Repairers, students and hobbyists collect loose electronic parts whose markings are worn off or too small to read. They need a pocket component tester: put in a resistor, capacitor, coil, diode or transistor, press one key, and read on a colour screen what it is, which lead is which, and its values. The tester switches itself off afterwards. It should also show the code of an infrared remote control aimed at it.

Leads are often bent or thin, so they must drop in without being pushed and then be held firmly. A thick and a thin lead may be in at once. The tester lives on dusty benches and in bags, among solder flux and wire ends, so dirt must not get in round the screen or key. It is recharged from an ordinary phone cable.

| Need | Target or limit |
|---|---|
| Yearly volume | 100,000 |
| Factory cost | at most 8 euros |
| Size as carried | at most 90×100×35 mm |
| Mass | at most 100 g |
| Lead thickness | 0.5 to 1.0 mm, no insertion force |
| Lead spacing, unbent | 2.54 to 12.7 mm, in steps of 2.54 mm |
| Grip on each lead | at least 0.25 N |
| Hand force to grip or release | at most 5 N |
| Life | 10,000 parts tested |
| Zener diodes | up to 24 V |
| Visible picture | at least 30×24 mm |
| Start key | 1.5 to 3 N |
| Charging plug | micro USB B, hood up to 10.6×8.5 mm |
| Tests per charge | at least 300, of 20 s each |

The designer's answer:

**What the leads ask for**

Three measuring channels are enough for these parts, which have up to three leads. The hard part is holding the leads. They must drop into an open gap wider than 1.0 mm, and the gap must then close on leads of different thickness together. That calls for a socket with spring fingers, opened and shut by a lever.

Lead spacing sets the number of contacts. On a 2.54 mm grid, six contacts wired 1-2-3-1-2-3 fail at 7.62 mm, because both leads always land on the same channel. A seventh, wired to channel 2, cures that, and every step up to 15.24 mm works. A second row of seven, 7.62 mm away, carries a separate pair for Zener diodes, which need more voltage than the cell gives, and repeats the three channels.

**Options weighed**

| Choice | Loses to it | Why |
|---|---|---|
| Lever socket | push-in pin sockets | made for leads of about 0.5 mm; they need a push, and 1.0 mm won't enter |
| Fingers pushed low down | fingers pushed at the grip | a 1.0 mm lead would stop the slide with 0.5 mm still open round a 0.5 mm lead |
| Socket across the case | socket lengthwise | the lever would stick out at an end: about 100 mm overall, with no slack |
| Flat pouch cell, 8 g | two AA cells, about 50 g | total near 125 g, over the limit |
| One film over the front | glued window and separate keycap | more pieces to pay for, and gaps for dirt |
| Loose plate round the port | hole in the shell's end wall | the hole starts 0.6 mm above the joint, so the mould would need a side core |

**Fitting it into a pocket**

The case is 70×90×27 mm. One board carries the display, socket, key and infrared receiver on its front. The cell lies in the rear shell. The display, 2.5 mm thick on 3 mm of foam, sits 0.5 mm behind the front wall. The socket is 12 mm high and stands 4 mm out of the front. Its lever wire then passes 0.3 mm above the case, and the knob reaches 10.4 mm beyond the side, where a finger can get under it.

**Gripping thick and thin together**

Each contact is a U of 0.15 mm phosphor bronze, 3.5 mm wide. With the lever up, its fingers stand 1.19 mm apart. Lowering the lever drives a slide whose teeth press each moving finger 5 mm above the board, where it is still 1.19 mm from its partner, so the teeth pinch no lead solid. The finger leans in above that and grips at 10.6 mm, so 5.6 mm of strip bends round each lead by itself.

Held rigidly at the teeth, the finger would press a 0.5 mm lead with 3EIδ/L³ = 3 × 110,000 × 0.00098 × 0.48 / 5.6³ = 0.9 N. It also gives below the teeth, so I expect about 0.6 N, and 0.3 N if tolerances leave the slide 0.15 mm short. A 1.0 mm lead should see 1.1 N, or 1.1 × 5.6 / 0.0131 = 470 MPa across the strip. The bronze springs back from about 550 MPa. The elbow is formed 2.5° further than it sits, so that empty fingers press on each other. That adds 4.4 × tan 2.5° = 0.19 mm of bend, so a 1.0 mm lead really sees about 1.1 × 1.17 / 0.98 = 1.3 N, or 560 MPa. This is slightly too much: the strip needs a harder temper before release.

**A lever that stays down**

The lever is one 1.4 mm stainless wire with a crank of 1 mm throw, turning 93°. Shut, the crank is 10° past dead centre, so the fingers' reaction presses the lever onto the base. I estimate 23 N on the slide with three 1.0 mm leads. At the middle of the knob, 14.1 mm from the axis, that is at most 23 × 1 / 14.1 = 1.6 N before friction. A small spring clip rubs on the lever's collar and stops it flopping when raised.

**No gaps round screen or key**

One clear polycarbonate film covers window, key and eye. It is 0.254 mm thick on 0.1 mm of grey tape, in a recess 0.4 mm deep, so its edge lies just below the case. The key is an 11 mm disc raised 0.5 mm. It crosses a 0.1 mm gap and moves the switch 0.25 mm. The film makes the key stiff. This is the thinnest film our forming takes, and I keep it for an unbroken front. So film is left free to bend all round the disc, over a 13 mm hole in the tape and a 14.5 mm hole in the shell. With holes of 11 and 12.5 mm the key would take about 3.3 N, 0.3 N too much: 1 N for the switch and 2.3 N for the film. The film's share falls with the square of the free width, so I expect 1 + 2.3 × (12.5 / 14.5)² = 2.7 N. A trial key must confirm this before release. Key and switch stand 1 mm nearer the eye than the smaller holes would need, which keeps the narrow strip of glued film on their other side 1.6 mm wide.

**Two shells and two loose ends**

The end openings straddle the joint, so both shells draw straight from two-part moulds, which serves the cost aim. Plates with a tongue all round are trapped in grooves when the case closes. The board's R11 corners clear the frames round these grooves. The four case screws also clamp the board between the rear pillars and the front bosses.

| Pieces | Material | Process | What it asks |
|---|---|---|---|
| Shells, end plate, port plate | ABS | injection moulding | 2 mm shell walls, draft, openings along the pull |
| Socket base, cover, slide | PBT, 30% glass | injection moulding | cored thick places; the plastic must stand solder heat |
| 14 contacts | tinned phosphor bronze | progressive die | one shape for every way, tail cut from the same strip |
| Spring clip | 301 spring steel | progressive die | inside radius of five thicknesses |
| Lever | 304 stainless wire | bending, heading | one bend radius, a head at each end |
| Knob | PA6 | moulded over the lever's head | arm gripped by the mould |
| Overlay | polycarbonate film | embossing, trimming | low raised areas |
| Overlay tape | polyester | steel-rule die | about 3 mm between eye and socket cut-out |
| Pads | foam | steel-rule die | round corners |
| Board | FR4, 1.6 mm | etching, drilling, placement | holes for tails, legs and socket feet |

Bought: 1.8 inch display, tactile switch with cap, infrared receiver, two-colour lamp, micro USB socket, 350 mAh cell and screws. The micro USB socket and the chips on the board aren't drawn. Switching off after a test and showing remote-control codes depend on those chips and their software, so neither is shown yet; both must be designed and tried.

**Order of assembly**

1. Lay the slide in the socket base, push the contacts through it, and add clip and lever. Hold the lever down, fit the cover and drive two screws.
2. Solder the socket and the other parts to the board, tape the display down, and test.
3. Hang the port plate on the board. Raise the lever and lead its knob through the front shell with the board 1.2 mm towards the display end; centred, the knob would catch the opening's edge. Centre the board, seat it and drive four screws.
4. Fit the end plate. Tape the cell into the rear shell, solder its wires to the board, close the case and drive four screws.
5. Stick on the overlay.

**Against the brief**

| Target | Verdict |
|---|---|
| Volume | met in principle: moulds, dies and bought parts suit 100,000 |
| Cost | not costed; served by straight-draw moulds, one film and one contact shape; pieces and assembly must be priced against 8 euros before moulds are ordered |
| Size | met: 80.4×90×31 mm, lever down |
| Mass | about 85 g estimated; to be weighed |
| Lead thickness | met: 1.19 mm open, and the fingers shut fully |
| Lead spacing | met for two leads: every step to 15.24 mm; three evenly spaced leads fit at 2.54 or 5.08 mm |
| Grip | to be tested; 0.3 N expected at worst on 0.5 mm |
| Hand force | to be tested; under 3 N expected with friction |
| Life | to be tested |
| Zener diodes | to be tested; 33 V planned |
| Picture | met: 35×28 mm, in a 36×29 mm window |
| Start key | to be tested; about 2.7 N expected |
| Charging plug | met for the hood: 11.2×9 mm recess |
| Tests per charge | to be tested; 350 mAh at 165 mA gives about 380 |

Weak spots:
- The lever has no detent. About 0.9 N under the knob should open an empty socket, so it may open in a bag. Raised, it makes the tester about 46 mm high, over the 35 mm limit. This stays open: the socket needs a catch for the wire, still within 5 N by hand.
- Leads from 0.8 mm may leave a slight set where the teeth press the finger's edges. The brief includes such leads, so the harder strip must cure this too, or the teeth must bear on more of the finger's width.
- Leads over about 1.15 mm don't enter and need clip leads.

design.py (build123d, millimetres) builds the pieces and their assembly, and ends with product, the parts list, where each made piece names the folder of its shop programs. Its other words: bodies: what moves as one, the first standing still; joins: how the copies of a body hold; joints: a tree, each at 0 in the pose drawn; holds_by: the pair that keeps a setting, or hand, or load; flexible: thin and springy; stops: copies that meet at the end of a range; followers: pushed along until they touch; springs: their two ends; cables: drawn only; order: each copy with the way it comes from, and how far; show: about six seconds of the product at work; limbs: a latch, tab or flap that bends as part of its piece; yearly: how many are made in a year; spec: the ratings, loads, sizes and flows of such a product.

FILE: design.py
"""Pocket component tester: moulded case, film front, colour display and a 14-way lever socket."""
from math import atan, cos, degrees, radians, sin, tan

from build123d import *


# Case
CASE_W, CASE_L = 70, 90
CASE_H = 27
SEAM_Z = CASE_H / 2
CORNER_R, EDGE_R = 6, 4.5
WALL, DRAFT, RIB_DRAFT, ROOT_R = 2, 1.5, 0.5, 0.5
LIP_H, LIP_PLAY = 1.5, 0.1  # stepped rim
PLATE_W, PLATE_H, PLATE_R = 54, 18, 2  # end openings
PLATE_Y, TONGUE, TONGUE_T, PANEL_T = 43, 1.5, 1, 1  # groove and plate
GROOVE_W, FRAME_T = 1.4, 1.2
CASE_SCREWS, BOARD_SCREWS = (53, 71), (58, 55)  # spacing in x and y
CASE_SCREW_D, CASE_SCREW_L, CASE_BOSS_D = 2.9, 9.5, 5.8
BOARD_SCREW_D, BOARD_SCREW_L, BOARD_BOSS_D = 2.2, 6.5, 4.4
CASE_HOLE_D, BOARD_HOLE_D, PILOT_DEPTH = 3.2, 2.5, 6.4
PILLAR_D, WELL_D = 8.4, 6  # in the rear shell

# Front: one flush film, clear over the screen
RECESS_W, RECESS_L, RECESS_R, RECESS_DEPTH = 52, 72.5, 1.2, 0.4
FILM_T, FILM_PLAY = 0.254, 0.25  # 0.010 inch film
TAPE_T = 0.1  # the film's grey adhesive backing, cut away under window, key and eye
WINDOW_W, WINDOW_L, WINDOW_R, WINDOW_Y = 36, 29, 1, 14.2
ROW_Y = -16.5  # socket, eye and key stand in one row
KEY_X, KEY_D, KEY_H = 16.9, 11, 0.5
EYE_X, EYE_D, EYE_H = 5.6, 3.4, 0.4
KEY_HOLE_D, KEY_TAPE_D, EYE_HOLE_D = 14.5, 13, 4  # wide round the key, so that the film bends easily
SOCKET_X, SOCKET_GAP = -15.9, 0.25

# Electrics
BOARD_W, BOARD_L, BOARD_R, BOARD_T, BOARD_TOP = 64, 84, 11, 1.6, 19
BOARD_Z = BOARD_TOP - BOARD_T
USB_X, USB_W, USB_H, USB_DROP = 6, 8.4, 3.6, 1.5  # opening for a micro USB B receptacle
PLUG_W, PLUG_H = 11.2, 9  # room for the 10.6 x 8.5 hood of a micro USB B plug
LAMP_X, LAMP_Y, LAMP_D, LAMP_L, LAMP_DROP = -6, -36.5, 3, 5.2, 2.2  # 3 mm LED on bent legs
LAMP_REACH, IR_REACH, LEG_T, LEG_HOLE_D = 3, 7, 0.5, 0.9  # bent legs of lamp and receiver
IR_W, IR_L, IR_T, IR_LENS_D, IR_OFFSET, IR_LIFT = 6.2, 7.4, 3.3, 4, 0.7, 0.5  # shielded infrared receiver
LCD_W, LCD_L, LCD_T, LCD_X = 46.7, 34.7, 2.5, 2.8  # 1.8 inch TFT module
GLASS_W, GLASS_L, GLASS_T = 45, 33, 1
FLEX_W, FLEX_T, FLEX_LAP = 12, 0.15, 6
LCD_PAD = (34, 28, 3)
LCD_PLAY, GUIDE_L, GUIDE_T, GUIDE_H, GUIDE_LEAD = 0.15, 4, 1.2, 2.5, 0.7  # ribs that centre the display behind the window
GUIDE_SPACING = (30, 17)
CELL_W, CELL_L, CELL_T, CELL_Y, GUARD_L = 30, 37, 3, 15, 4.5  # 303040 pouch cell
CELL_PAD = (24, 30, 0.5)
WIRE_X, WIRE_Y, WIRE_PITCH, WIRE_D = 18, -27, 3.6, 1  # cell wires at the board
SWITCH_W, SWITCH_BODY_H, SWITCH_H, STEM_D, STEM_TRAVEL = 6, 3.5, 8.1, 3.5, 0.25
CAP_D, CAP_H, CAP_CROWN = 11.5, 3.5, 0.8  # the switch's cap, crowned so that the film meets its middle
SWITCH_LEGS, SWITCH_HOLE_D = (6.5, 4.5), 1.1

# Socket, about the middle of its underside; it takes leads of 0.4 to 1.1 to its full depth
SOCKET_L, SOCKET_W, SOCKET_H, SOCKET_R = 33, 15, 12, 1.5
PITCH, ROWS, WAYS, LAST_WAY_X = 2.54, 7.62, 7, 10.1  # dual in-line grid
SPLIT_Z, DECK_Z, FLOOR_Z, SOCKET_WALL = 9, 3.8, 0.8, 0.9
POCKET_TOP, POCKET_DRAFT, TAIL_HOLE, PIN_HOLE_D = 2.2, 10, 1, 0.8
CORE_H, CORE_RIB, CORE_SLOT = 6, 4, 1.8  # hollows in the underside
SLOT_X, SLOT_W, RIB_T, RIB_DROP, CREST_T, HIGH_RIB = -7.1, 4, 1.05, 0.8, 0.5, 2
RIB_Z, KEEL_T = 9.6, 0.4  # the ribs narrow downward, to lead in past the fingers' tips
LABEL_L, LABEL_W, LABEL_DEPTH = 13.6, 2, 0.5
SOCKET_SCREWS, SOCKET_SCREW_D, SOCKET_HEAD_D = 28.5, 1.6, 3
SOCKET_SCREW_L = 7
PEG_X, PEG_Y, PEG_D, PEG_H = 14.5, 3.3, 1.2, 1.5
FOOT_D, FOOT_HOLE_D = 1.5, 1.6  # two feet in the board take side loads off the tails
PLAY = 0.2  # between moulded parts that run
PIVOT_X, LEVER_Y, LEVER_D, NOTCH_Y, SWING = -11.5, -6.5, 1.4, -5.3, 93
NOTCH_X = PIVOT_X + 0.85
THROW, PAST_CENTRE, JOGGLE, BEND_R = 1, 10, 25, 1.5  # crank
CRANK_PIN, CRANK_ROOM = 2.4, 7.8
COLLAR_Y, COLLAR_L = 5.6, 1.2  # a head on the far journal locates the lever
KNOB_X, KNOB_L, KNOB_D, KNOB_GIRTH, KNOB_SEAM = -21.7, 7.8, 4.4, 1.8, 2.6
KNOB_GRIP, HEAD_D, HEAD_H = 5.5, 2.2, 0.6  # the knob is moulded over the lever's head
STRIP_T, FINGER_W, GRIP_Z, FIXED_FLARE, MOVING_FLARE = 0.15, 3.5, 10.6, 20, 13
STRIP_R, ELBOW_Z, SHUT_GAP = 0.4, 6.2, 0.02  # the moving finger leans in only above the slide
WAIST_W, WAIST_PLAY = 1.6, 0.3  # the next way's teeth pass either side of the fixed finger
OPEN_PRELOAD = 1.5  # the moving finger would spring so many degrees past its rib
SHUT_PRELOAD = 2.5  # its elbow is formed so many degrees further than it sits, so that shut fingers press on each other
TAIL_W, TAIL_L, TAIL_GAP, TAIL_SLOT_Z = 0.5, 2.8, 0.25, 3.9
SLIDE_T, SLIDE_DRAFT, STROKE, TOOTH_T, TOOTH_GAP = 1.2, 3, 0.6, 0.8, 2.2
END_BAR = 1.5  # the slide's far end, which carries both outer rows of teeth
SPINE_W, NOSE_W, NOSE_L, NOSE_TOP = 1.2, 3.6, 1.5, 10
CLIP_L, CLIP_W, CLIP_T, CLIP_R, CLIP_ANGLE, CLIP_Z = 5, 1.4, 0.1, 0.5, 30, 7
CLIP_PRELOAD = 8  # its legs are formed so many degrees steeper than they sit

ROW_SIDES = (ROWS / 2, -ROWS / 2)
WAY_X = [LAST_WAY_X - PITCH * k for k in reversed(range(WAYS))]
WAY_SPOTS = [(x, y) for y in ROW_SIDES for x in WAY_X]
WAY_W = PITCH - RIB_T
TAIL_Y = (FINGER_W - TAIL_W) / 2
PEG_SPOTS = [(PEG_X, PEG_Y), (-PEG_X, -PEG_Y)]
FOOT_SPOTS = [(WAY_X[0], -ROWS / 2 - TAIL_Y), (WAY_X[-2], ROWS / 2 - TAIL_Y)]
CRANK_X = PIVOT_X + THROW * cos(radians(PAST_CENTRE))
CRANK_Z = SPLIT_Z + THROW * sin(radians(PAST_CENTRE))
NOSE_X = CRANK_X + LEVER_D / 2
TOOTH_Z, CREST_Z = DECK_Z + SLIDE_T, SOCKET_H - RIB_DROP
SLIDE_START, SLIDE_END = WAY_X[0] - WAY_W - TOOTH_T, LAST_WAY_X + STROKE + PLAY + END_BAR
FINGER_HINGE_Z = FLOOR_Z + STRIP_R + STRIP_T
OPEN = degrees(atan((WAY_W - 2 * STRIP_T - SHUT_GAP) / (GRIP_Z - FINGER_HINGE_Z)))
CRANK_ROOM_X = PIVOT_X - LEVER_D / 2 - 2 * PLAY
SLIDE_ROOM_X = SLIDE_START - STROKE
OVERLAY = (RECESS_W - 2 * FILM_PLAY, RECESS_L - 2 * FILM_PLAY, RECESS_R - FILM_PLAY)
RECESS_Z = CASE_H - RECESS_DEPTH
CELL_Z = WALL + CELL_PAD[2]
ON_FLOOR = (Align.CENTER, Align.CENTER, Align.MIN)


def corners(spacing):
    return [(i * spacing[0] / 2, j * spacing[1] / 2) for i in (-1, 1) for j in (-1, 1)]


def case_outline(inset):
    return RectangleRounded(CASE_W - 2 * inset, CASE_L - 2 * inset, CORNER_R - inset)


def half_case(inset=0):
    """One half of the case as a solid, standing on the seam."""
    with BuildPart() as half:
        with BuildSketch():
            case_outline(inset)
        extrude(amount=SEAM_Z - inset, taper=DRAFT)
        fillet(half.edges().group_by(Axis.Z)[-1], EDGE_R - inset)
    return half.part


def end_opening(width, height, thickness, y):
    """A drafted blade with round top corners, standing on the seam at each end."""
    with BuildPart() as blade:
        with BuildSketch(Plane.XY.offset(-LIP_H)):
            with Locations((0, y), (0, -y)):
                Rectangle(width, thickness)
        extrude(amount=LIP_H + height, taper=RIB_DRAFT)
        fillet(blade.edges().filter_by(Axis.Y).group_by(Axis.Z)[-1], PLATE_R)
    return blade.part


def end_frames():
    """The ribs that thicken both end walls round the plates' grooves."""
    with BuildPart() as frames:
        with BuildSketch():
            with Locations((0, PLATE_Y - GROOVE_W / 2 - FRAME_T)):
                Rectangle(CASE_W + 2 * WALL, 4 * WALL, align=(Align.CENTER, Align.MIN))
            mirror(about=Plane.XZ)
        extrude(amount=SEAM_Z, taper=-RIB_DRAFT)
        add(half_case(WALL / 2), mode=Mode.INTERSECT)
    return frames.part


def plate_seats():
    return [end_opening(PLATE_W, PLATE_H / 2, 4 * WALL, PLATE_Y), end_opening(PLATE_W + 2 * TONGUE, PLATE_H / 2 + TONGUE, GROOVE_W, PLATE_Y)]


def front_outside():
    with BuildPart() as outside:
        add(half_case())
        with BuildSketch(Plane.XY.offset(SEAM_Z)):
            RectangleRounded(RECESS_W, RECESS_L, RECESS_R)
        extrude(amount=-RECESS_DEPTH, mode=Mode.SUBTRACT)
    return outside.part


def display_guides():
    """Two ribs at each edge of the display, with a lead-in; the foam under it gives sideways."""
    foot, tip = SEAM_Z - WALL / 2, SEAM_Z - WALL - GUIDE_H
    with BuildPart() as rib:
        with BuildSketch(Plane.XY.offset(foot)):
            Rectangle(GUIDE_T, GUIDE_L, align=(Align.MIN, Align.CENTER))
        extrude(amount=tip - foot, taper=RIB_DRAFT)
        chamfer(rib.edges().group_by(Axis.Z)[0].sort_by(Axis.X)[0], GUIDE_LEAD)
    with BuildPart() as guides:
        for angle, across, spacing in ((0, LCD_W, GUIDE_SPACING[1]), (90, LCD_L, GUIDE_SPACING[0])):
            with Locations((LCD_X, WINDOW_Y)), PolarLocations(across / 2 + LCD_PLAY, 2, angle), GridLocations(0, spacing, 1, 2):
                add(rib.part)
    return guides.part


def make_front_shell():
    boss_plane = Plane.XY.offset(BOARD_TOP - SEAM_Z)
    socket_right = SOCKET_X + SOCKET_L / 2 + SOCKET_GAP
    socket_left = WALL - CASE_W / 2
    spread = SEAM_Z * tan(radians(DRAFT))
    with BuildPart() as shell:
        add(front_outside())
        add(half_case(WALL), mode=Mode.SUBTRACT)
        add(end_frames())
        with BuildSketch(boss_plane):
            with Locations(corners(CASE_SCREWS)):
                Circle(CASE_BOSS_D / 2)
            with Locations(corners(BOARD_SCREWS)):
                Circle(BOARD_BOSS_D / 2)
        extrude(amount=CASE_H - WALL / 2 - BOARD_TOP, taper=-RIB_DRAFT)
        fillet(shell.edges(Select.NEW), ROOT_R)
        add(display_guides())
        with BuildSketch(boss_plane):  # pilot holes
            with Locations(corners(CASE_SCREWS)):
                Circle(0.4 * CASE_SCREW_D)
            with Locations(corners(BOARD_SCREWS)):
                Circle(0.4 * BOARD_SCREW_D)
        extrude(amount=PILOT_DEPTH, taper=RIB_DRAFT, mode=Mode.SUBTRACT)
        with BuildSketch():  # rebate of the rim
            case_outline((WALL - LIP_PLAY) / 2)
        extrude(amount=LIP_H + LIP_PLAY, mode=Mode.SUBTRACT)
        add(plate_seats(), mode=Mode.SUBTRACT)
        with BuildSketch():  # the socket's opening runs on from the side wall
            with Locations((socket_left, ROW_Y)):
                RectangleRounded(socket_right + spread - socket_left, SOCKET_W + 2 * (SOCKET_GAP + spread), SOCKET_R + SOCKET_GAP + spread, align=(Align.MIN, Align.CENTER))
        extrude(amount=SEAM_Z + 1, taper=DRAFT, mode=Mode.SUBTRACT)
        with BuildSketch(Plane.XY.offset(SEAM_Z)):
            with Locations((0, WINDOW_Y)):
                RectangleRounded(WINDOW_W + 2 * PLAY, WINDOW_L + 2 * PLAY, WINDOW_R)
            with Locations((KEY_X, ROW_Y)):
                Circle(KEY_HOLE_D / 2)
            with Locations((EYE_X, ROW_Y)):
                Circle(EYE_HOLE_D / 2)
        extrude(amount=-WALL, taper=-DRAFT, mode=Mode.SUBTRACT)
    return shell.part


def screw_wells():
    with BuildPart() as wells:
        with BuildSketch(Plane.XY.offset(SEAM_Z - BOARD_Z + WALL)):
            with Locations(corners(CASE_SCREWS)):
                Circle(WELL_D / 2)
        extrude(amount=BOARD_Z, taper=-RIB_DRAFT)
    return wells.part


def make_rear_shell():
    # drawn back up; four hollow pillars carry the board
    pillar_plane = Plane.XY.offset(SEAM_Z - BOARD_Z)
    with BuildPart() as shell:
        add(half_case())
        add(half_case(WALL), mode=Mode.SUBTRACT)
        add(end_frames())
        with BuildSketch():  # tongue of the rim
            case_outline((WALL + LIP_PLAY) / 2)
            RectangleRounded(CASE_W - 2 * WALL, CASE_L - 2 * WALL, CORNER_R - WALL, mode=Mode.SUBTRACT)
            Rectangle(PLATE_W + 2 * (TONGUE + FRAME_T), CASE_L, mode=Mode.SUBTRACT)
        extrude(amount=-LIP_H)
        add(plate_seats(), mode=Mode.SUBTRACT)
        with BuildSketch(pillar_plane):
            with Locations(corners(CASE_SCREWS)):
                Circle(PILLAR_D / 2)
        extrude(amount=BOARD_Z - WALL / 2, taper=-RIB_DRAFT)
        fillet(shell.edges(Select.NEW), ROOT_R)
        add(screw_wells(), mode=Mode.SUBTRACT)
        with BuildSketch(pillar_plane):
            with Locations(corners(CASE_SCREWS)):
                Circle(CASE_HOLE_D / 2)
        extrude(amount=WALL, mode=Mode.SUBTRACT)
    return shell.part


def make_end_plate():
    # a panel with a tongue all round
    with BuildPart() as plate:
        with BuildSketch():
            RectangleRounded(PLATE_W + 2 * (TONGUE - PLAY), PLATE_H + 2 * TONGUE - PLAY, PLATE_R)
        extrude(amount=TONGUE_T, taper=DRAFT)
        with BuildSketch(Plane.XY.offset(TONGUE_T)):
            RectangleRounded(PLATE_W - 2 * PLAY, PLATE_H - PLAY, PLATE_R)
        extrude(amount=PANEL_T, taper=DRAFT)
    return plate.part


def make_port_plate():
    with BuildPart() as plate:
        add(make_end_plate())
        with BuildSketch():
            with Locations((USB_X, BOARD_Z - USB_DROP - SEAM_Z)):
                RectangleRounded(USB_W, USB_H, 0.6)
            with Locations((LAMP_X, BOARD_Z - LAMP_DROP - SEAM_Z)):
                Circle(LAMP_D / 2 + PLAY)
        extrude(amount=TONGUE_T + PANEL_T, taper=-DRAFT, mode=Mode.SUBTRACT)
        with BuildSketch(Plane.XY.offset(TONGUE_T)):
            with Locations((USB_X, BOARD_Z - USB_DROP - SEAM_Z)):
                RectangleRounded(PLUG_W, PLUG_H, 1)
        extrude(amount=PANEL_T, taper=-DRAFT, mode=Mode.SUBTRACT)
    return plate.part


def blisters():
    """The embossed key, a flat pillow, and the domed eye, through which infrared light passes."""
    with BuildPart() as raised:
        with Locations((KEY_X, ROW_Y)):
            Cone(KEY_D / 2, KEY_D / 2 - KEY_H, KEY_H, align=ON_FLOOR)
        with BuildSketch(Plane.XZ.offset(-ROW_Y)):
            with BuildLine():
                crown = TangentArc((EYE_X, EYE_H), (EYE_X + EYE_D / 2, 0), tangent=(1, 0))
                Polyline(crown @ 1, (EYE_X, 0), crown @ 0)
            make_face()
        revolve(axis=Axis((EYE_X, ROW_Y, 0), (0, 0, 1)))
    return raised.part


def overlay_outline():
    with BuildSketch() as outline:
        RectangleRounded(*OVERLAY)
        with Locations((SOCKET_X, ROW_Y)):
            RectangleRounded(SOCKET_L + 2 * SOCKET_GAP, SOCKET_W + 2 * SOCKET_GAP, SOCKET_R + SOCKET_GAP, mode=Mode.SUBTRACT)
    return outline.sketch


def make_overlay():
    """One unbroken film; the screen's window is a flush, unprinted area of it."""
    with BuildPart() as overlay:
        extrude(overlay_outline(), amount=FILM_T)
        with Locations((0, 0, FILM_T)):
            add(blisters())
        add(blisters(), mode=Mode.SUBTRACT)
    return overlay.part


def make_overlay_tape():
    with BuildPart() as tape:
        with BuildSketch():
            add(overlay_outline())
            with Locations((0, WINDOW_Y)):
                RectangleRounded(WINDOW_W, WINDOW_L, WINDOW_R, mode=Mode.SUBTRACT)
        extrude(amount=TAPE_T)
        with Locations((KEY_X, ROW_Y)):
            Hole(KEY_TAPE_D / 2)
        with Locations((EYE_X, ROW_Y)):
            Hole(EYE_D / 2)
    return tape.part


def die_cut(width, length, thickness):
    with BuildPart() as sheet:
        with BuildSketch():
            RectangleRounded(width, length, WINDOW_R)
        extrude(amount=thickness)
    return sheet.part


def make_display_pad():
    return die_cut(*LCD_PAD)


def make_cell_pad():
    return die_cut(*CELL_PAD)


def make_board():
    with BuildPart() as board:
        with BuildSketch():
            RectangleRounded(BOARD_W, BOARD_L, BOARD_R)
        extrude(amount=BOARD_T)
        with Locations(corners(CASE_SCREWS)):
            Hole(CASE_HOLE_D / 2)
        with Locations(corners(BOARD_SCREWS)):
            Hole(BOARD_HOLE_D / 2)
        with Locations((SOCKET_X - STRIP_T / 2, ROW_Y + TAIL_Y)), Locations(WAY_SPOTS):
            Hole(PIN_HOLE_D / 2)
        with Locations((SOCKET_X, ROW_Y)), Locations(FOOT_SPOTS):
            Hole(FOOT_HOLE_D / 2)
        with Locations((KEY_X, ROW_Y)), Locations(corners(SWITCH_LEGS)):
            Hole(SWITCH_HOLE_D / 2)
        with Locations((LAMP_X, LAMP_Y)), GridLocations(PITCH, 0, 2, 1):
            Hole(LEG_HOLE_D / 2)
        with Locations((EYE_X, ROW_Y + IR_REACH)), GridLocations(PITCH, 0, 3, 1):
            Hole(LEG_HOLE_D / 2)
    return board.part


def journal_seat():
    """The lever's bearing and the groove for its collar, half in the base and half in the cover. The fingers press the journals to one side, so the play costs no stroke."""
    with BuildPart() as seat:
        with BuildSketch(Plane.XZ.offset(-NOTCH_Y)):
            with Locations((PIVOT_X + PLAY / 2, SPLIT_Z)):
                Circle((LEVER_D + PLAY) / 2)
        extrude(amount=NOTCH_Y - COLLAR_Y)
        with BuildSketch(Plane.XZ.offset(-COLLAR_Y)):
            with Locations((PIVOT_X, SPLIT_Z)):
                Circle(HEAD_D / 2 + PLAY)
        extrude(amount=COLLAR_L / 2 + PLAY, both=True)
    return seat.part


def span(x0, x1, width, y=0, mode=Mode.ADD):
    """A rectangle from x0 to x1."""
    with Locations(((x0 + x1) / 2, y)):
        Rectangle(x1 - x0, width, mode=mode)

def make_socket_base():
    inner_x, inner_w = SOCKET_L / 2 - SOCKET_WALL, SOCKET_W - 2 * SOCKET_WALL
    pocket_l = WAY_W - 2 * (STRIP_R + STRIP_T) * (1 - tan(radians(45 - POCKET_DRAFT / 2)))
    with BuildPart() as base:
        with BuildSketch():
            RectangleRounded(SOCKET_L, SOCKET_W, SOCKET_R)
        extrude(amount=SPLIT_Z, taper=RIB_DRAFT)
        with BuildSketch(Plane.XY.offset(DECK_Z)):  # rooms for slide and crank
            span(SLIDE_ROOM_X, SLIDE_END + PLAY, inner_w)
            span(CRANK_ROOM_X, SLIDE_ROOM_X, CRANK_ROOM)
        extrude(amount=SPLIT_Z - DECK_Z, taper=-RIB_DRAFT, mode=Mode.SUBTRACT)
        with BuildSketch(Plane.XY.offset(CLIP_Z)):  # pockets for the clip and the cover's pegs
            with Locations((PIVOT_X, COLLAR_Y)):
                Rectangle(CLIP_L + 2 * PLAY, CLIP_W + PLAY)
            with Locations(PEG_SPOTS):
                Circle((PEG_D + PLAY / 2) / 2)
        extrude(amount=SPLIT_Z - CLIP_Z, taper=-RIB_DRAFT, mode=Mode.SUBTRACT)
        with BuildSketch(Plane.XY.offset(POCKET_TOP)):  # troughs in which the fingers swing
            for y in ROW_SIDES:
                span(SLIDE_START, LAST_WAY_X + 2 * PLAY, SLOT_W, y)
        extrude(amount=DECK_Z - POCKET_TOP, taper=-RIB_DRAFT, mode=Mode.SUBTRACT)
        with BuildSketch(Plane.XY.offset(FLOOR_Z)):  # each contact's bend seats in a wedge
            with Locations((-WAY_W / 2, 0)), Locations(WAY_SPOTS):
                Rectangle(pocket_l, FINGER_W)
        extrude(amount=POCKET_TOP - FLOOR_Z, taper=-POCKET_DRAFT, mode=Mode.SUBTRACT)
        with BuildSketch(Plane.XY.offset(POCKET_TOP)):  # holes for the tails
            with Locations((PLAY, (SLOT_W - PLAY / 2) / 2)), Locations(WAY_SPOTS):
                Rectangle(TAIL_HOLE, TAIL_HOLE, align=Align.MAX)
        extrude(amount=-POCKET_TOP, taper=DRAFT, mode=Mode.SUBTRACT)
        with BuildSketch():  # hollows in both ends
            span(-inner_x, inner_x, inner_w)
            span(SLIDE_ROOM_X - SOCKET_WALL, SLIDE_END + PLAY + SOCKET_WALL, inner_w, mode=Mode.SUBTRACT)
            span(CRANK_ROOM_X - SOCKET_WALL, SLIDE_ROOM_X, CRANK_ROOM + 2 * SOCKET_WALL, mode=Mode.SUBTRACT)
            with GridLocations(SOCKET_SCREWS, 0, 2, 1):
                Rectangle(CORE_RIB, CORE_RIB, mode=Mode.SUBTRACT)
        extrude(amount=CORE_H, taper=RIB_DRAFT, mode=Mode.SUBTRACT)
        with BuildSketch():  # hollows under the deck
            span(CRANK_ROOM_X, SLIDE_START - SOCKET_WALL, CRANK_ROOM)
            span(CRANK_ROOM_X, SLIDE_END, CORE_SLOT)
        extrude(amount=DECK_Z - SOCKET_WALL, taper=RIB_DRAFT, mode=Mode.SUBTRACT)
        with Locations((NOTCH_X, NOTCH_Y, SPLIT_Z - LEVER_D / 2)):  # the lever lies on this step
            Box(SOCKET_L, SOCKET_W, SOCKET_H, align=(Align.MAX, Align.MAX, Align.MIN), mode=Mode.SUBTRACT)
        add(journal_seat(), mode=Mode.SUBTRACT)
        with BuildSketch(Plane.XY.offset(SPLIT_Z)):  # pilot holes
            with GridLocations(SOCKET_SCREWS, 0, 2, 1):
                Circle(0.41 * SOCKET_SCREW_D)
        extrude(amount=-SPLIT_Z, taper=RIB_DRAFT, mode=Mode.SUBTRACT)
        with BuildSketch():
            with Locations(FOOT_SPOTS):
                Circle(FOOT_D / 2)
        extrude(amount=-BOARD_T, taper=DRAFT)
    return base.part


def cover_windows(to_z):
    """Both windows, widening up or down from the height at which the fingers grip."""
    with BuildPart() as windows:
        with BuildSketch(Plane.XY.offset(GRIP_Z)):
            for y in ROW_SIDES:
                span(SLOT_X, LAST_WAY_X + (RIB_T - CREST_T) / 2, SLOT_W, y)
        extrude(amount=to_z - GRIP_Z, taper=-DRAFT)
    return windows.part


def cover_rib(top):
    """It backs a fixed finger and stops the next moving one; their flared tips lie on its slopes."""
    with BuildPart() as rib:
        with BuildSketch(Plane.XZ):
            Polygon((0, RIB_Z), (KEEL_T / 2, RIB_Z), (RIB_T / 2, GRIP_Z), (CREST_T / 2, CREST_Z), (0, CREST_Z), align=None)
            mirror(about=Plane.YZ)
            if top > CREST_Z:
                with Locations((0, CREST_Z)):
                    Trapezoid(CREST_T, top - CREST_Z, 90 - DRAFT, align=(Align.CENTER, Align.MIN))
        extrude(amount=SLOT_W / 2 + PLAY, both=True)
    return rib.part


def make_socket_cover():
    top = Plane.XY.offset(SOCKET_H)
    with BuildPart() as cover:
        with BuildSketch(Plane.XY.offset(SPLIT_Z)) as outline:
            RectangleRounded(SOCKET_L - PLAY, SOCKET_W - PLAY, SOCKET_R)
            with Locations((NOTCH_X, NOTCH_Y)):
                Rectangle(SOCKET_L, SOCKET_W, align=Align.MAX, mode=Mode.SUBTRACT)
            fillet(outline.vertices().group_by(Axis.X)[0].sort_by(Axis.Y)[0], SOCKET_R)
        extrude(amount=SOCKET_H - SPLIT_Z, taper=RIB_DRAFT)
        chamfer(cover.edges().group_by(Axis.Z)[-1], 0.15)
        add([cover_windows(SOCKET_H), cover_windows(SPLIT_Z)], mode=Mode.SUBTRACT)
        with Locations([(x + RIB_T / 2, y) for x in [WAY_X[0] - PITCH, *WAY_X] for y in ROW_SIDES]):
            add(cover_rib(CREST_Z))
        with Locations([(WAY_X[HIGH_RIB] + RIB_T / 2, y) for y in ROW_SIDES]):
            add(cover_rib(SOCKET_H))
        with BuildSketch(top):
            with Locations(((SLOT_X + LAST_WAY_X) / 2, 0)):
                Rectangle(LABEL_L, LABEL_W)
        extrude(amount=-LABEL_DEPTH, taper=DRAFT, mode=Mode.SUBTRACT)
        with BuildSketch(Plane.XY.offset(SPLIT_Z)):  # room for the crank and the slide's nose
            span(CRANK_ROOM_X, NOSE_X + NOSE_L + PLAY, CRANK_ROOM)
        extrude(amount=NOSE_TOP + PLAY - SPLIT_Z, taper=RIB_DRAFT, mode=Mode.SUBTRACT)
        add(journal_seat(), mode=Mode.SUBTRACT)
        with BuildSketch(Plane.XY.offset(SPLIT_Z)):
            with Locations(PEG_SPOTS):
                Circle(PEG_D / 2)
        extrude(amount=-PEG_H, taper=DRAFT)
        with Locations(top), GridLocations(SOCKET_SCREWS, 0, 2, 1):
            CounterSinkHole((SOCKET_SCREW_D + PLAY) / 2, (SOCKET_HEAD_D + PLAY) / 2, counter_sink_angle=90)
    return cover.part


def strip(line, thickness, width):
    """Strip of even thickness on the right-hand side of a line in x and z."""
    with BuildPart() as formed:
        with BuildSketch(Plane.XZ):
            with BuildLine():
                add(line)
                offset(amount=thickness, side=Side.RIGHT)
            make_face()
        extrude(amount=width / 2, both=True)
    return formed.part


def finger_line():
    """Corners of the contact's outer face in x and z, from the fixed tip round to the moving one."""
    fixed, moving, rise = Vector(0, GRIP_Z), Vector(-2 * STRIP_T - SHUT_GAP, GRIP_Z), CREST_Z - GRIP_Z
    return [fixed + Vector(tan(radians(FIXED_FLARE)), 1) * rise, fixed, Vector(0, FLOOR_Z), Vector(-WAY_W, FLOOR_Z),
            Vector(-WAY_W, ELBOW_Z), moving, moving + Vector(-tan(radians(MOVING_FLARE)), 1) * rise]


def make_contact():
    """A U of strip, drawn shut; its tail runs on from the fixed finger and is cut from the edge of the bend."""
    relief = TAIL_W + 2 * TAIL_GAP
    with BuildLine() as line:
        FilletPolyline(finger_line(), radius=STRIP_R + STRIP_T)
    with BuildPart() as contact:
        add(strip(line.line, STRIP_T, FINGER_W))
        with BuildSketch(Plane.YZ):  # the waist
            with Locations((0, DECK_Z + SLIDE_T / 2)), GridLocations(WAIST_W + FINGER_W, 0, 2, 1):
                RectangleRounded(FINGER_W, SLIDE_T + 2 * WAIST_PLAY, WAIST_PLAY)
        extrude(amount=-STRIP_T, mode=Mode.SUBTRACT)
        with Locations((-STRIP_T, TAIL_Y, 0)):
            Box(PITCH, relief, TAIL_SLOT_Z, align=(Align.MAX, Align.CENTER, Align.MIN), mode=Mode.SUBTRACT)
        with Locations((0, TAIL_Y, 0)):
            Box(PITCH, relief, FINGER_HINGE_Z + TAIL_GAP, align=ON_FLOOR, mode=Mode.SUBTRACT)
        with Locations((-STRIP_T / 2, TAIL_Y, -TAIL_L)):
            Box(STRIP_T, TAIL_W, TAIL_L + POCKET_TOP, align=ON_FLOOR)
    return contact.part


def make_slide():
    # a slotted plate; a pair of teeth presses the edges of each moving finger, and the crank pushes its nose
    top, slot_w = Plane.XY.offset(TOOTH_Z), FINGER_W + 1.5 * PLAY
    heel = NOSE_X - (CRANK_Z - TOOTH_Z) * tan(radians(RIB_DRAFT))
    with BuildPart() as slide:
        with BuildSketch(top):
            span(SLIDE_START, SLIDE_END, SOCKET_W - 2 * SOCKET_WALL - PLAY)
            span(heel, SLIDE_START, NOSE_W)
        extrude(amount=-SLIDE_T, taper=RIB_DRAFT)
        with BuildSketch(top):
            with Locations((-WAY_W, 0)), Locations(WAY_SPOTS):
                Rectangle(PITCH - TOOTH_T, slot_w, align=(Align.MIN, Align.CENTER))
            for y in ROW_SIDES:
                span(WAY_X[0], LAST_WAY_X, TOOTH_GAP, y)
                span(LAST_WAY_X, SLIDE_END - END_BAR, slot_w, y)
        extrude(amount=-SLIDE_T, taper=-SLIDE_DRAFT, mode=Mode.SUBTRACT)
        with BuildSketch(top):  # the cover holds the spine down
            span(heel + NOSE_L / 2, SLIDE_END, SPINE_W)
        extrude(amount=SPLIT_Z - PLAY / 2 - TOOTH_Z, taper=RIB_DRAFT)
        with BuildSketch(top):
            span(heel, heel + NOSE_L, NOSE_W)
        extrude(amount=NOSE_TOP - TOOTH_Z, taper=RIB_DRAFT)
    return slide.part


def lever_line():
    """Corners of the lever's centre line, from the knob to the far journal."""
    foot = CRANK_PIN / 2 + THROW / tan(radians(JOGGLE))
    return [Vector(KNOB_X - KNOB_GRIP, LEVER_Y, SPLIT_Z), Vector(PIVOT_X, LEVER_Y, SPLIT_Z), Vector(PIVOT_X, -foot, SPLIT_Z),
            Vector(CRANK_X, -CRANK_PIN / 2, CRANK_Z), Vector(CRANK_X, CRANK_PIN / 2, CRANK_Z),
            Vector(PIVOT_X, foot, SPLIT_Z), Vector(PIVOT_X, COLLAR_Y + COLLAR_L / 2, SPLIT_Z)]


def make_lever():
    """Drawn down, with its crank past dead centre, where the fingers hold it."""
    line = lever_line()
    middle = Vector(PIVOT_X, (LEVER_Y + BEND_R + line[2].Y) / 2, SPLIT_Z)
    with BuildPart() as lever:
        with BuildLine() as path:
            FilletPolyline(*line[:2], middle, radius=BEND_R)
            FilletPolyline(middle, *line[2:], radius=BEND_R)
        with BuildSketch(Plane(line[0], z_dir=(1, 0, 0))):
            Circle(LEVER_D / 2)
        sweep(path=path.wire())
        with Locations(Plane(line[0], z_dir=(1, 0, 0))):
            Cylinder(HEAD_D / 2, HEAD_H, align=ON_FLOOR)
        with Locations(Plane(line[-1], z_dir=(0, -1, 0))):
            Cylinder(HEAD_D / 2, COLLAR_L, align=ON_FLOOR)
    return lever.part


def make_knob():
    r, neck, tip = KNOB_D / 2, 0.9, 0.3
    with BuildPart() as knob:
        with BuildSketch():
            with BuildLine():
                Polyline((-KNOB_L, tip), (-KNOB_L, 0), (-KNOB_GRIP, 0), (-KNOB_GRIP, HEAD_D / 2), (HEAD_H - KNOB_GRIP, HEAD_D / 2),
                         (HEAD_H - KNOB_GRIP, LEVER_D / 2), (0, LEVER_D / 2), (0, neck))
                RadiusArc((0, neck), (-KNOB_GIRTH, r), -2.2)
                flank = Line((-KNOB_GIRTH, r), (2 - KNOB_L, r - 0.1))
                TangentArc(flank @ 1, (-KNOB_L, tip), tangent=flank % 1)
            make_face()
            with Locations((-KNOB_SEAM, r - 0.05)):
                Circle(0.1)
        revolve(axis=Axis.X)
    return knob.part


def clip_line():
    """Corners of the clip's upper face: a bridge from the pocket's floor up to the collar."""
    low, high = CLIP_T * cos(radians(CLIP_ANGLE)), SPLIT_Z - HEAD_D / 2 - CLIP_Z
    shoulder = CLIP_L / 2 - (high - low) / tan(radians(CLIP_ANGLE))
    return [Vector(-CLIP_L / 2, low), Vector(-shoulder, high), Vector(shoulder, high), Vector(CLIP_L / 2, low)]


def make_spring_clip():
    # rubs on the collar and steadies the lever
    with BuildLine() as line:
        FilletPolyline(clip_line(), radius=CLIP_R + CLIP_T)
    return strip(line.line, CLIP_T, CLIP_W)


def cross_recess(top, across):
    with BuildPart() as recess:
        with BuildSketch(Plane.XY.offset(top)):
            Rectangle(across, across / 3.5)
            Rectangle(across / 3.5, across)
        extrude(amount=-across / 2)
        with Locations((0, 0, top - across / 2)):
            Cone(across / 6, across / 2, across / 2, align=ON_FLOOR, mode=Mode.INTERSECT)
    return recess.part


def make_tapping_screw(d, length):
    with BuildPart() as screw:
        with BuildSketch(Plane.XZ) as profile:
            Polygon((0, -length), (0.1 * d, -length), (d / 2, 0.8 * d - length), (d / 2, 0), (0.95 * d, 0), (0.95 * d, 0.8 * d), (0, 0.8 * d), align=None)
            fillet(profile.vertices().group_by(Axis.X)[-1].sort_by(Axis.Y)[-1], 0.4 * d)
        revolve(axis=Axis.Z)
        add(cross_recess(0.8 * d, d), mode=Mode.SUBTRACT)
    return screw.part


def make_socket_screw():
    r, head = SOCKET_SCREW_D / 2, SOCKET_HEAD_D / 2
    with BuildPart() as screw:
        with BuildSketch(Plane.XZ):
            Polygon((0, -SOCKET_SCREW_L), (r / 2, -SOCKET_SCREW_L), (r, r - SOCKET_SCREW_L), (r, r - head - PLAY / 2), (head, -PLAY / 2), (head, 0), (0, 0), align=None)
        revolve(axis=Axis.Z)
        add(cross_recess(0, 2), mode=Mode.SUBTRACT)
    return screw.part


def make_display():
    with BuildPart() as frame:
        Box(LCD_W, LCD_L, LCD_T, align=ON_FLOOR)
        with Locations((0, 0, LCD_T - GLASS_T)):
            Box(GLASS_W, GLASS_L, GLASS_T, align=ON_FLOOR, mode=Mode.SUBTRACT)
    return frame.part


def make_display_glass():
    with BuildPart() as glass:
        with Locations((0, 0, LCD_T - GLASS_T)):
            Box(GLASS_W, GLASS_L, GLASS_T, align=ON_FLOOR)
    return glass.part


def make_display_tail():
    """The flexible tail folds under the display onto its pads."""
    end, low, high = LCD_W / 2, FLEX_T / 2 - LCD_PAD[2], LCD_T / 2
    with BuildPart() as tail:
        with BuildSketch(Plane.XZ):
            with BuildLine():
                fold = ThreePointArc((end, high), (end + (high - low) / 2, (high + low) / 2), (end, low))
                Line(fold @ 1, (end - FLEX_LAP, low))
            trace(line_width=FLEX_T)
        extrude(amount=FLEX_W / 2, both=True)
    return tail.part


def make_switch_body():
    with BuildPart() as body:
        Box(SWITCH_W, SWITCH_W, SWITCH_BODY_H, align=ON_FLOOR)
        with Locations((0, 0, SWITCH_BODY_H)):
            Hole(STEM_D / 2 + 0.1, 1.3)
        with Locations((0, 0, 1.3)), Locations(corners(SWITCH_LEGS)):
            Box(0.6, 0.7, 4.8, align=(Align.CENTER, Align.CENTER, Align.MAX))
    return body.part


def make_switch_stem():
    foot, skirt = SWITCH_BODY_H - 0.8, SWITCH_H - CAP_H
    with BuildPart() as stem:
        with BuildSketch(Plane.XZ):
            with BuildLine():
                crown = TangentArc((0, SWITCH_H), (CAP_D / 2, SWITCH_H - CAP_CROWN), tangent=(1, 0))
                Polyline(crown @ 1, (CAP_D / 2, skirt), (STEM_D / 2, skirt), (STEM_D / 2, foot), (0, foot), crown @ 0)
            make_face()
        revolve(axis=Axis.Z)
    return stem.part


def make_lamp():
    """Hangs under the board and looks towards the port plate."""
    with BuildPart() as lamp:
        with Locations(Plane.XZ.offset(LAMP_REACH)), Locations((0, -LAMP_DROP)):
            Cylinder(LAMP_D / 2, LAMP_L, align=ON_FLOOR)
            fillet(lamp.edges().sort_by(Axis.Y)[0], 0.45 * LAMP_D)
            Cylinder(LAMP_D / 2 + 0.4, 1, align=ON_FLOOR)
        with Locations((0, LEG_T / 2, -LAMP_DROP - LEG_T / 2)), GridLocations(PITCH, 0, 2, 1):
            Box(LEG_T, LAMP_REACH + LEG_T, LEG_T, align=(Align.CENTER, Align.MAX, Align.MIN))
            Box(LEG_T, LEG_T, LAMP_DROP + BOARD_T + 1, align=(Align.CENTER, Align.MAX, Align.MIN))
    return lamp.part


def make_receiver():
    """Lies on its back on three bent legs, with its lens under the eye."""
    knee, hanging = IR_LIFT + IR_T / 2, (Align.CENTER, Align.MAX, Align.MAX)
    with BuildPart() as receiver:
        with Locations((0, IR_OFFSET, IR_LIFT)):
            Box(IR_W, IR_L, IR_T, align=ON_FLOOR)
        with Locations((0, 0, IR_LIFT + IR_T)):
            Sphere(IR_LENS_D / 2)
        with Locations((0, IR_REACH + LEG_T / 2, knee)), GridLocations(PITCH, 0, 3, 1):
            Box(LEG_T, IR_REACH / 2, LEG_T, align=hanging)
            Box(LEG_T, LEG_T, knee + BOARD_T + 1, align=hanging)
    return receiver.part


def make_cell():
    with BuildPart() as cell:
        Box(CELL_W, CELL_L, CELL_T, align=ON_FLOOR)
        fillet(cell.edges().filter_by(Axis.Y), 0.3 * CELL_T)
    return cell.part


def make_cell_guard():
    """The cell's protection board under its tape."""
    with BuildPart() as guard:
        with Locations((0, -(CELL_L + GUARD_L) / 2, 0.15)):
            Box(CELL_W - 2, GUARD_L, CELL_T - 0.3, align=ON_FLOOR)
        fillet(guard.faces().sort_by(Axis.Y)[0].edges(), 0.5)
    return guard.part


def on_socket(x, y, z):
    return [SOCKET_X + x, ROW_Y + y, BOARD_TOP + z]


if __name__ == "__main__":
    socket = Location(on_socket(0, 0, 0))
    screen = Location((LCD_X, WINDOW_Y, BOARD_TOP + LCD_PAD[2]))
    key = Location((KEY_X, ROW_Y, BOARD_TOP))
    cell = Location((0, CELL_Y, CELL_Z))
    contact, socket_screw = make_contact(), make_socket_screw()
    case_screw, board_screw = make_tapping_screw(CASE_SCREW_D, CASE_SCREW_L), make_tapping_screw(BOARD_SCREW_D, BOARD_SCREW_L)
    assembly = Compound(children=[
        Location((0, 0, SEAM_Z), (0, 180, 0)) * make_rear_shell(),  # Rear shell-1
        Location((0, 0, SEAM_Z)) * make_front_shell(),  # Front shell-1
        Location((0, PLATE_Y - TONGUE_T / 2, SEAM_Z), (-90, 0, 0)) * make_end_plate(),  # End plate-1
        Location((0, TONGUE_T / 2 - PLATE_Y, SEAM_Z), (90, 0, 0)) * make_port_plate(),  # Port plate-1
        *[Location((x, y, BOARD_Z - WALL), (180, 0, 0)) * case_screw for x, y in corners(CASE_SCREWS)],  # Case screw
        Location((0, 0, RECESS_Z + TAPE_T)) * make_overlay(),  # Overlay-1
        Location((0, 0, RECESS_Z)) * make_overlay_tape(),  # Overlay tape-1
        Location((0, 0, BOARD_Z)) * make_board(),  # Circuit board-1
        *[Location((x, y, BOARD_Z), (180, 0, 0)) * board_screw for x, y in corners(BOARD_SCREWS)],  # Board screw
        Location((0, WINDOW_Y, BOARD_TOP)) * make_display_pad(),  # Display pad-1
        screen * make_display(),  # Display-1
        screen * make_display_glass(),  # Display glass-1
        screen * make_display_tail(),  # Display tail-1
        key * make_switch_body(),  # Switch body-1
        key * make_switch_stem(),  # Switch stem-1
        Location((LAMP_X, LAMP_Y, BOARD_Z)) * make_lamp(),  # Charge lamp-1
        Location((EYE_X, ROW_Y, BOARD_TOP)) * make_receiver(),  # Infrared receiver-1
        Location((0, CELL_Y, WALL)) * make_cell_pad(),  # Cell pad-1
        cell * make_cell(),  # Cell-1
        cell * make_cell_guard(),  # Cell protection-1
        socket * make_socket_base(),  # Socket base-1
        *[socket * Location((x, y, 0)) * contact for x, y in WAY_SPOTS],  # Contact
        socket * Location((PIVOT_X, COLLAR_Y, CLIP_Z)) * make_spring_clip(),  # Spring clip-1
        socket * make_slide(),  # Slide-1
        socket * make_lever(),  # Lever-1
        socket * Location((KNOB_X, LEVER_Y, SPLIT_Z)) * make_knob(),  # Knob-1
        socket * make_socket_cover(),  # Socket cover-1
        *[socket * Location((i * SOCKET_SCREWS / 2, 0, SOCKET_H), (0, 0, 30)) * socket_screw for i in (-1, 1)],  # Socket screw
    ])

CREAM, TEAL = "#f6e9dc plastic", "#2f8ba3 plastic"
DISPLAY = "1.8 inch TFT display 160 x 128, 3.3 V 0.15 W, LED backlight, 14-way solder tail"
SWITCH = "tactile switch 6 x 6, through-hole, 1 N, with round cap 11.5"

CELL = "lithium polymer pouch cell 303040, 3.7 V, 350 mAh, with protection board and leads"
CONTACTS = [f"Contact-{k + 1}" for k in range(len(WAY_SPOTS))]
FINGERS = [f"finger {k + 1}" for k in range(len(WAY_SPOTS))]
UP, DOWN = [0, 0, 1], [0, 0, -1]

product = {
    "name": "Pocket component tester",
    "yearly": 100000,
    "pieces": {
        "Rear shell": {"folder": "rear_shell", "material": "ABS", "finish": CREAM},
        "Front shell": {"folder": "front_shell", "material": "ABS", "finish": CREAM},
        "End plate": {"folder": "end_plate", "material": "ABS", "finish": "#dcdad6 plastic"},
        "Port plate": {"folder": "port_plate", "material": "ABS", "finish": "#dcdad6 plastic"},
        "Overlay": {"folder": "overlay", "material": "PC", "finish": "clear", "flexible": True},
        "Overlay tape": {"folder": "overlay_tape", "material": "PET", "finish": "#988a92 plastic", "flexible": True},
        "Circuit board": {"folder": "board", "material": "FR4", "finish": "yellow mask"},
        "Display pad": {"folder": "display_pad", "material": "foam", "finish": "black foam"},
        "Cell pad": {"folder": "cell_pad", "material": "foam", "finish": "black foam"},
        "Socket base": {"folder": "socket_base", "material": "PBT-GF30", "finish": TEAL},
        "Socket cover": {"folder": "socket_cover", "material": "PBT-GF30", "finish": TEAL},
        "Slide": {"folder": "slide", "material": "PBT-GF30", "finish": TEAL},
        "Contact": {"folder": "contact", "material": "phosphor bronze", "finish": "tin", "flexible": True},
        "Spring clip": {"folder": "spring_clip", "material": "stainless spring steel 301", "finish": "stainless steel", "flexible": True},
        "Lever": {"folder": "lever", "material": "stainless steel 304", "finish": "stainless steel"},
        "Knob": {"folder": "knob", "material": "PA6", "finish": TEAL},
        "Case screw": {"bought": "TAPPING 2.9x9.5"},
        "Board screw": {"bought": "TAPPING 2.2x6.5"},
        "Socket screw": {"bought": "countersunk tapping screw 1.6 x 7, cross recess", "material": "steel", "finish": "nickel", "grams": 0.12,
                         "threads": [{"male": True, "d": SOCKET_SCREW_D, "pitch": -0.64, "from": [0, 0, -1], "to": [0, 0, -SOCKET_SCREW_L]}]},
        "Display": {"bought": DISPLAY, "material": "PC", "finish": "black plastic", "grams": 3},
        "Display glass": {"bought": DISPLAY, "material": "glass", "finish": "#7d7a8a paint", "grams": 4},
        "Display tail": {"bought": DISPLAY, "material": "polyimide and copper", "finish": "#b8741a plastic", "grams": 0.1, "flexible": True},
        "Switch body": {"bought": SWITCH, "material": "pa6", "finish": "black plastic", "grams": 0.25},
        "Switch stem": {"bought": SWITCH, "material": "pom", "finish": "#988a92 plastic", "grams": 0.3},
        "Charge lamp": {"bought": "3 mm two-colour LED, red and green, 2 V 20 mA", "material": "epoxy", "finish": "red led", "grams": 0.12},  # green when full
        "Infrared receiver": {"bought": "infrared receiver VS1838B, 38 kHz, 2.7 to 5.5 V", "material": "epoxy in a tinplate shield", "finish": "tin", "grams": 0.4},
        "Cell": {"bought": CELL, "material": "foil pouch, lithium polymer", "finish": "silver foil", "grams": 7.5},
        "Cell protection": {"bought": CELL, "material": "circuit board under polyimide tape", "finish": "yellow tape", "grams": 0.6},
    },
    "bodies": {"case": ["Rear shell-1"], "lever": ["Lever-1", "Knob-1"], "slide": ["Slide-1"], "stem": ["Switch stem-1"]},
    "joins": [
        ["Overlay tape-1", "Front shell-1", "glue"], ["Overlay-1", "Overlay tape-1", "glue"],
        ["Display pad-1", "Circuit board-1", "glue"], ["Display-1", "Display pad-1", "glue"],
        ["Cell pad-1", "Rear shell-1", "glue"], ["Cell-1", "Cell pad-1", "glue"],
        ["Cell protection-1", "Cell-1", "glue"],  # comes welded to the tabs and taped
        *[[name, "Circuit board-1", "solder"] for name in ("Display tail-1", "Switch body-1", "Charge lamp-1", "Infrared receiver-1", *CONTACTS)],
        ["Knob-1", "Lever-1", "overmould"],
    ],
    "joints": [
        {"name": "lever", "type": "hinge", "on": "case", "moves": "lever", "at": on_socket(PIVOT_X, 0, SPLIT_Z), "axis": [0, 1, 0], "range": [0, SWING],
         "holds_by": ["Spring clip-1", "Lever-1"]},  # the clip holds it up; down, the fingers also hold it past dead centre
        {"name": "slide", "type": "slide", "on": "case", "moves": "slide", "at": on_socket(0, 0, DECK_Z), "axis": [1, 0, 0], "range": [-STROKE, 0.01]},
        # the stem is pressed through the overlay, which flexes with it
        {"name": "start", "type": "slide", "on": "case", "moves": "stem", "at": [KEY_X, ROW_Y, BOARD_TOP + SWITCH_H], "axis": DOWN, "range": [0, STEM_TRAVEL]},
    ],
    "stops": [{"joint": "lever", "at": 0, "between": ["Lever-1", "Socket base-1"]}, {"joint": "lever", "at": SWING, "between": ["Lever-1", "Socket cover-1"]}],
    # each moving finger bends along its length
    "limbs": [{"name": finger, "of": name, "box": [[-PITCH, -FINGER_W, FINGER_HINGE_Z], [-STRIP_T - SHUT_GAP / 2, FINGER_W, SOCKET_H]],
               "at": on_socket(x - WAY_W + STRIP_T, y, FINGER_HINGE_Z), "axis": [0, -1, 0], "range": [0, OPEN]} for finger, name, (x, y) in zip(FINGERS, CONTACTS, WAY_SPOTS)],
    "followers": [{"joint": "slide", "between": ["Slide-1", "Lever-1"], "toward": -1},  # the fingers push it back only until they lie on the ribs
                  *[{"joint": finger, "between": [finger, "Slide-1"], "toward": 1} for finger in FINGERS]],
    "springs": [{"copy": name, "from": ["case", on_socket(x, y, GRIP_Z)], "to": ["slide", on_socket(x - WAY_W, y + FINGER_W / 2 - TAIL_W, TOOTH_Z)]}
                for name, (x, y) in zip(CONTACTS, WAY_SPOTS)],
    "cables": [{"d": WIRE_D, "finish": colour, "through": [["case", [10 + i * WIRE_D, CELL_Y - CELL_L / 2 - GUARD_L, CELL_Z + CELL_T / 2], [0, -1, 0]],
                                                            ["case", [-10 + i * WIRE_D, WIRE_Y + 5, CELL_Z + CELL_T], [0, -1, 0]],  # slack to open the case
                                                            ["case", [WIRE_X + i * WIRE_PITCH / 2, WIRE_Y, BOARD_Z], UP]]}
               for i, colour in ((-1, "red pvc"), (1, "black pvc"))],
    "order": [
        {"group": "handle", "steps": [{"put": ["Lever-1"]}, {"put": ["Knob-1"], "from": [-1, 0, 0], "travel": 10}]},
        {"group": "socket", "steps": [
            {"put": ["Socket base-1"]},
            {"put": ["Slide-1"], "from": UP, "travel": 10},
            {"put": CONTACTS, "from": UP, "travel": 20},  # bend first, through the slots of the loose slide
            {"put": ["Spring clip-1"], "from": UP, "travel": 10},
            {"put": ["@handle"], "from": UP, "travel": 10},  # a jig holds the lever down, and so the fingers shut, until the cover is on
            {"put": ["Socket cover-1"], "from": UP, "travel": 10},
            {"put": ["Socket screw-1", "Socket screw-2"], "from": UP, "travel": 10}]},
        {"group": "electronics", "steps": [
            {"put": ["Circuit board-1"]},
            {"put": ["@socket"], "from": UP, "travel": 10},
            {"put": ["Switch body-1", "Switch stem-1"], "from": UP, "travel": 10},
            {"put": ["Infrared receiver-1"], "from": UP, "travel": 10},
            {"put": ["Charge lamp-1"], "from": DOWN, "travel": 10},
            {"put": ["Display pad-1"], "from": UP, "travel": 10},
            {"put": ["Display-1", "Display glass-1", "Display tail-1"], "from": UP, "travel": 10},  # the tail is soldered with the display folded open
            {"put": ["Port plate-1"], "from": [0, -1, 0], "travel": 10}]},
        {"group": "front", "steps": [
            {"put": ["Front shell-1"]},
            {"put": ["@electronics"], "path": [[0, 0, -11], [0, 1.2, 0], [0, 0, -18]]},  # tested first; the lever is raised, and its knob leads through the opening
            {"put": [f"Board screw-{k}" for k in range(1, 5)], "from": DOWN, "travel": 15},
            {"put": ["End plate-1"], "from": DOWN, "travel": 15}]},
        {"group": "label", "steps": [{"put": ["Overlay tape-1"]}, {"put": ["Overlay-1"], "from": UP, "travel": 10}]},
        {"put": ["Rear shell-1"]},
        {"put": ["Cell pad-1"], "from": UP, "travel": 20},
        {"put": ["Cell-1", "Cell protection-1"], "from": UP, "travel": 20},
        {"put": ["@front"], "from": UP, "travel": 25},
        {"put": [f"Case screw-{k}" for k in range(1, 5)], "from": DOWN, "travel": 30},
        {"put": ["@label"], "from": UP, "travel": 10},
    ],
    "show": [{"move": {"lever": SWING}, "seconds": 1.5}, {"move": {"lever": 0}, "seconds": 1.5},
             {"move": {"start": STEM_TRAVEL}, "seconds": 0.5}, {"move": {"start": 0}, "seconds": 0.5},
             {"light": True, "seconds": 2}],
    "spec": {"size": [None, CASE_L, BOARD_TOP + SOCKET_H], "volts": 3.7,
             "work": [{"drive": "lever", "by": "finger", "out": "slide", "travel": STROKE, "newtons": 20}]},
}
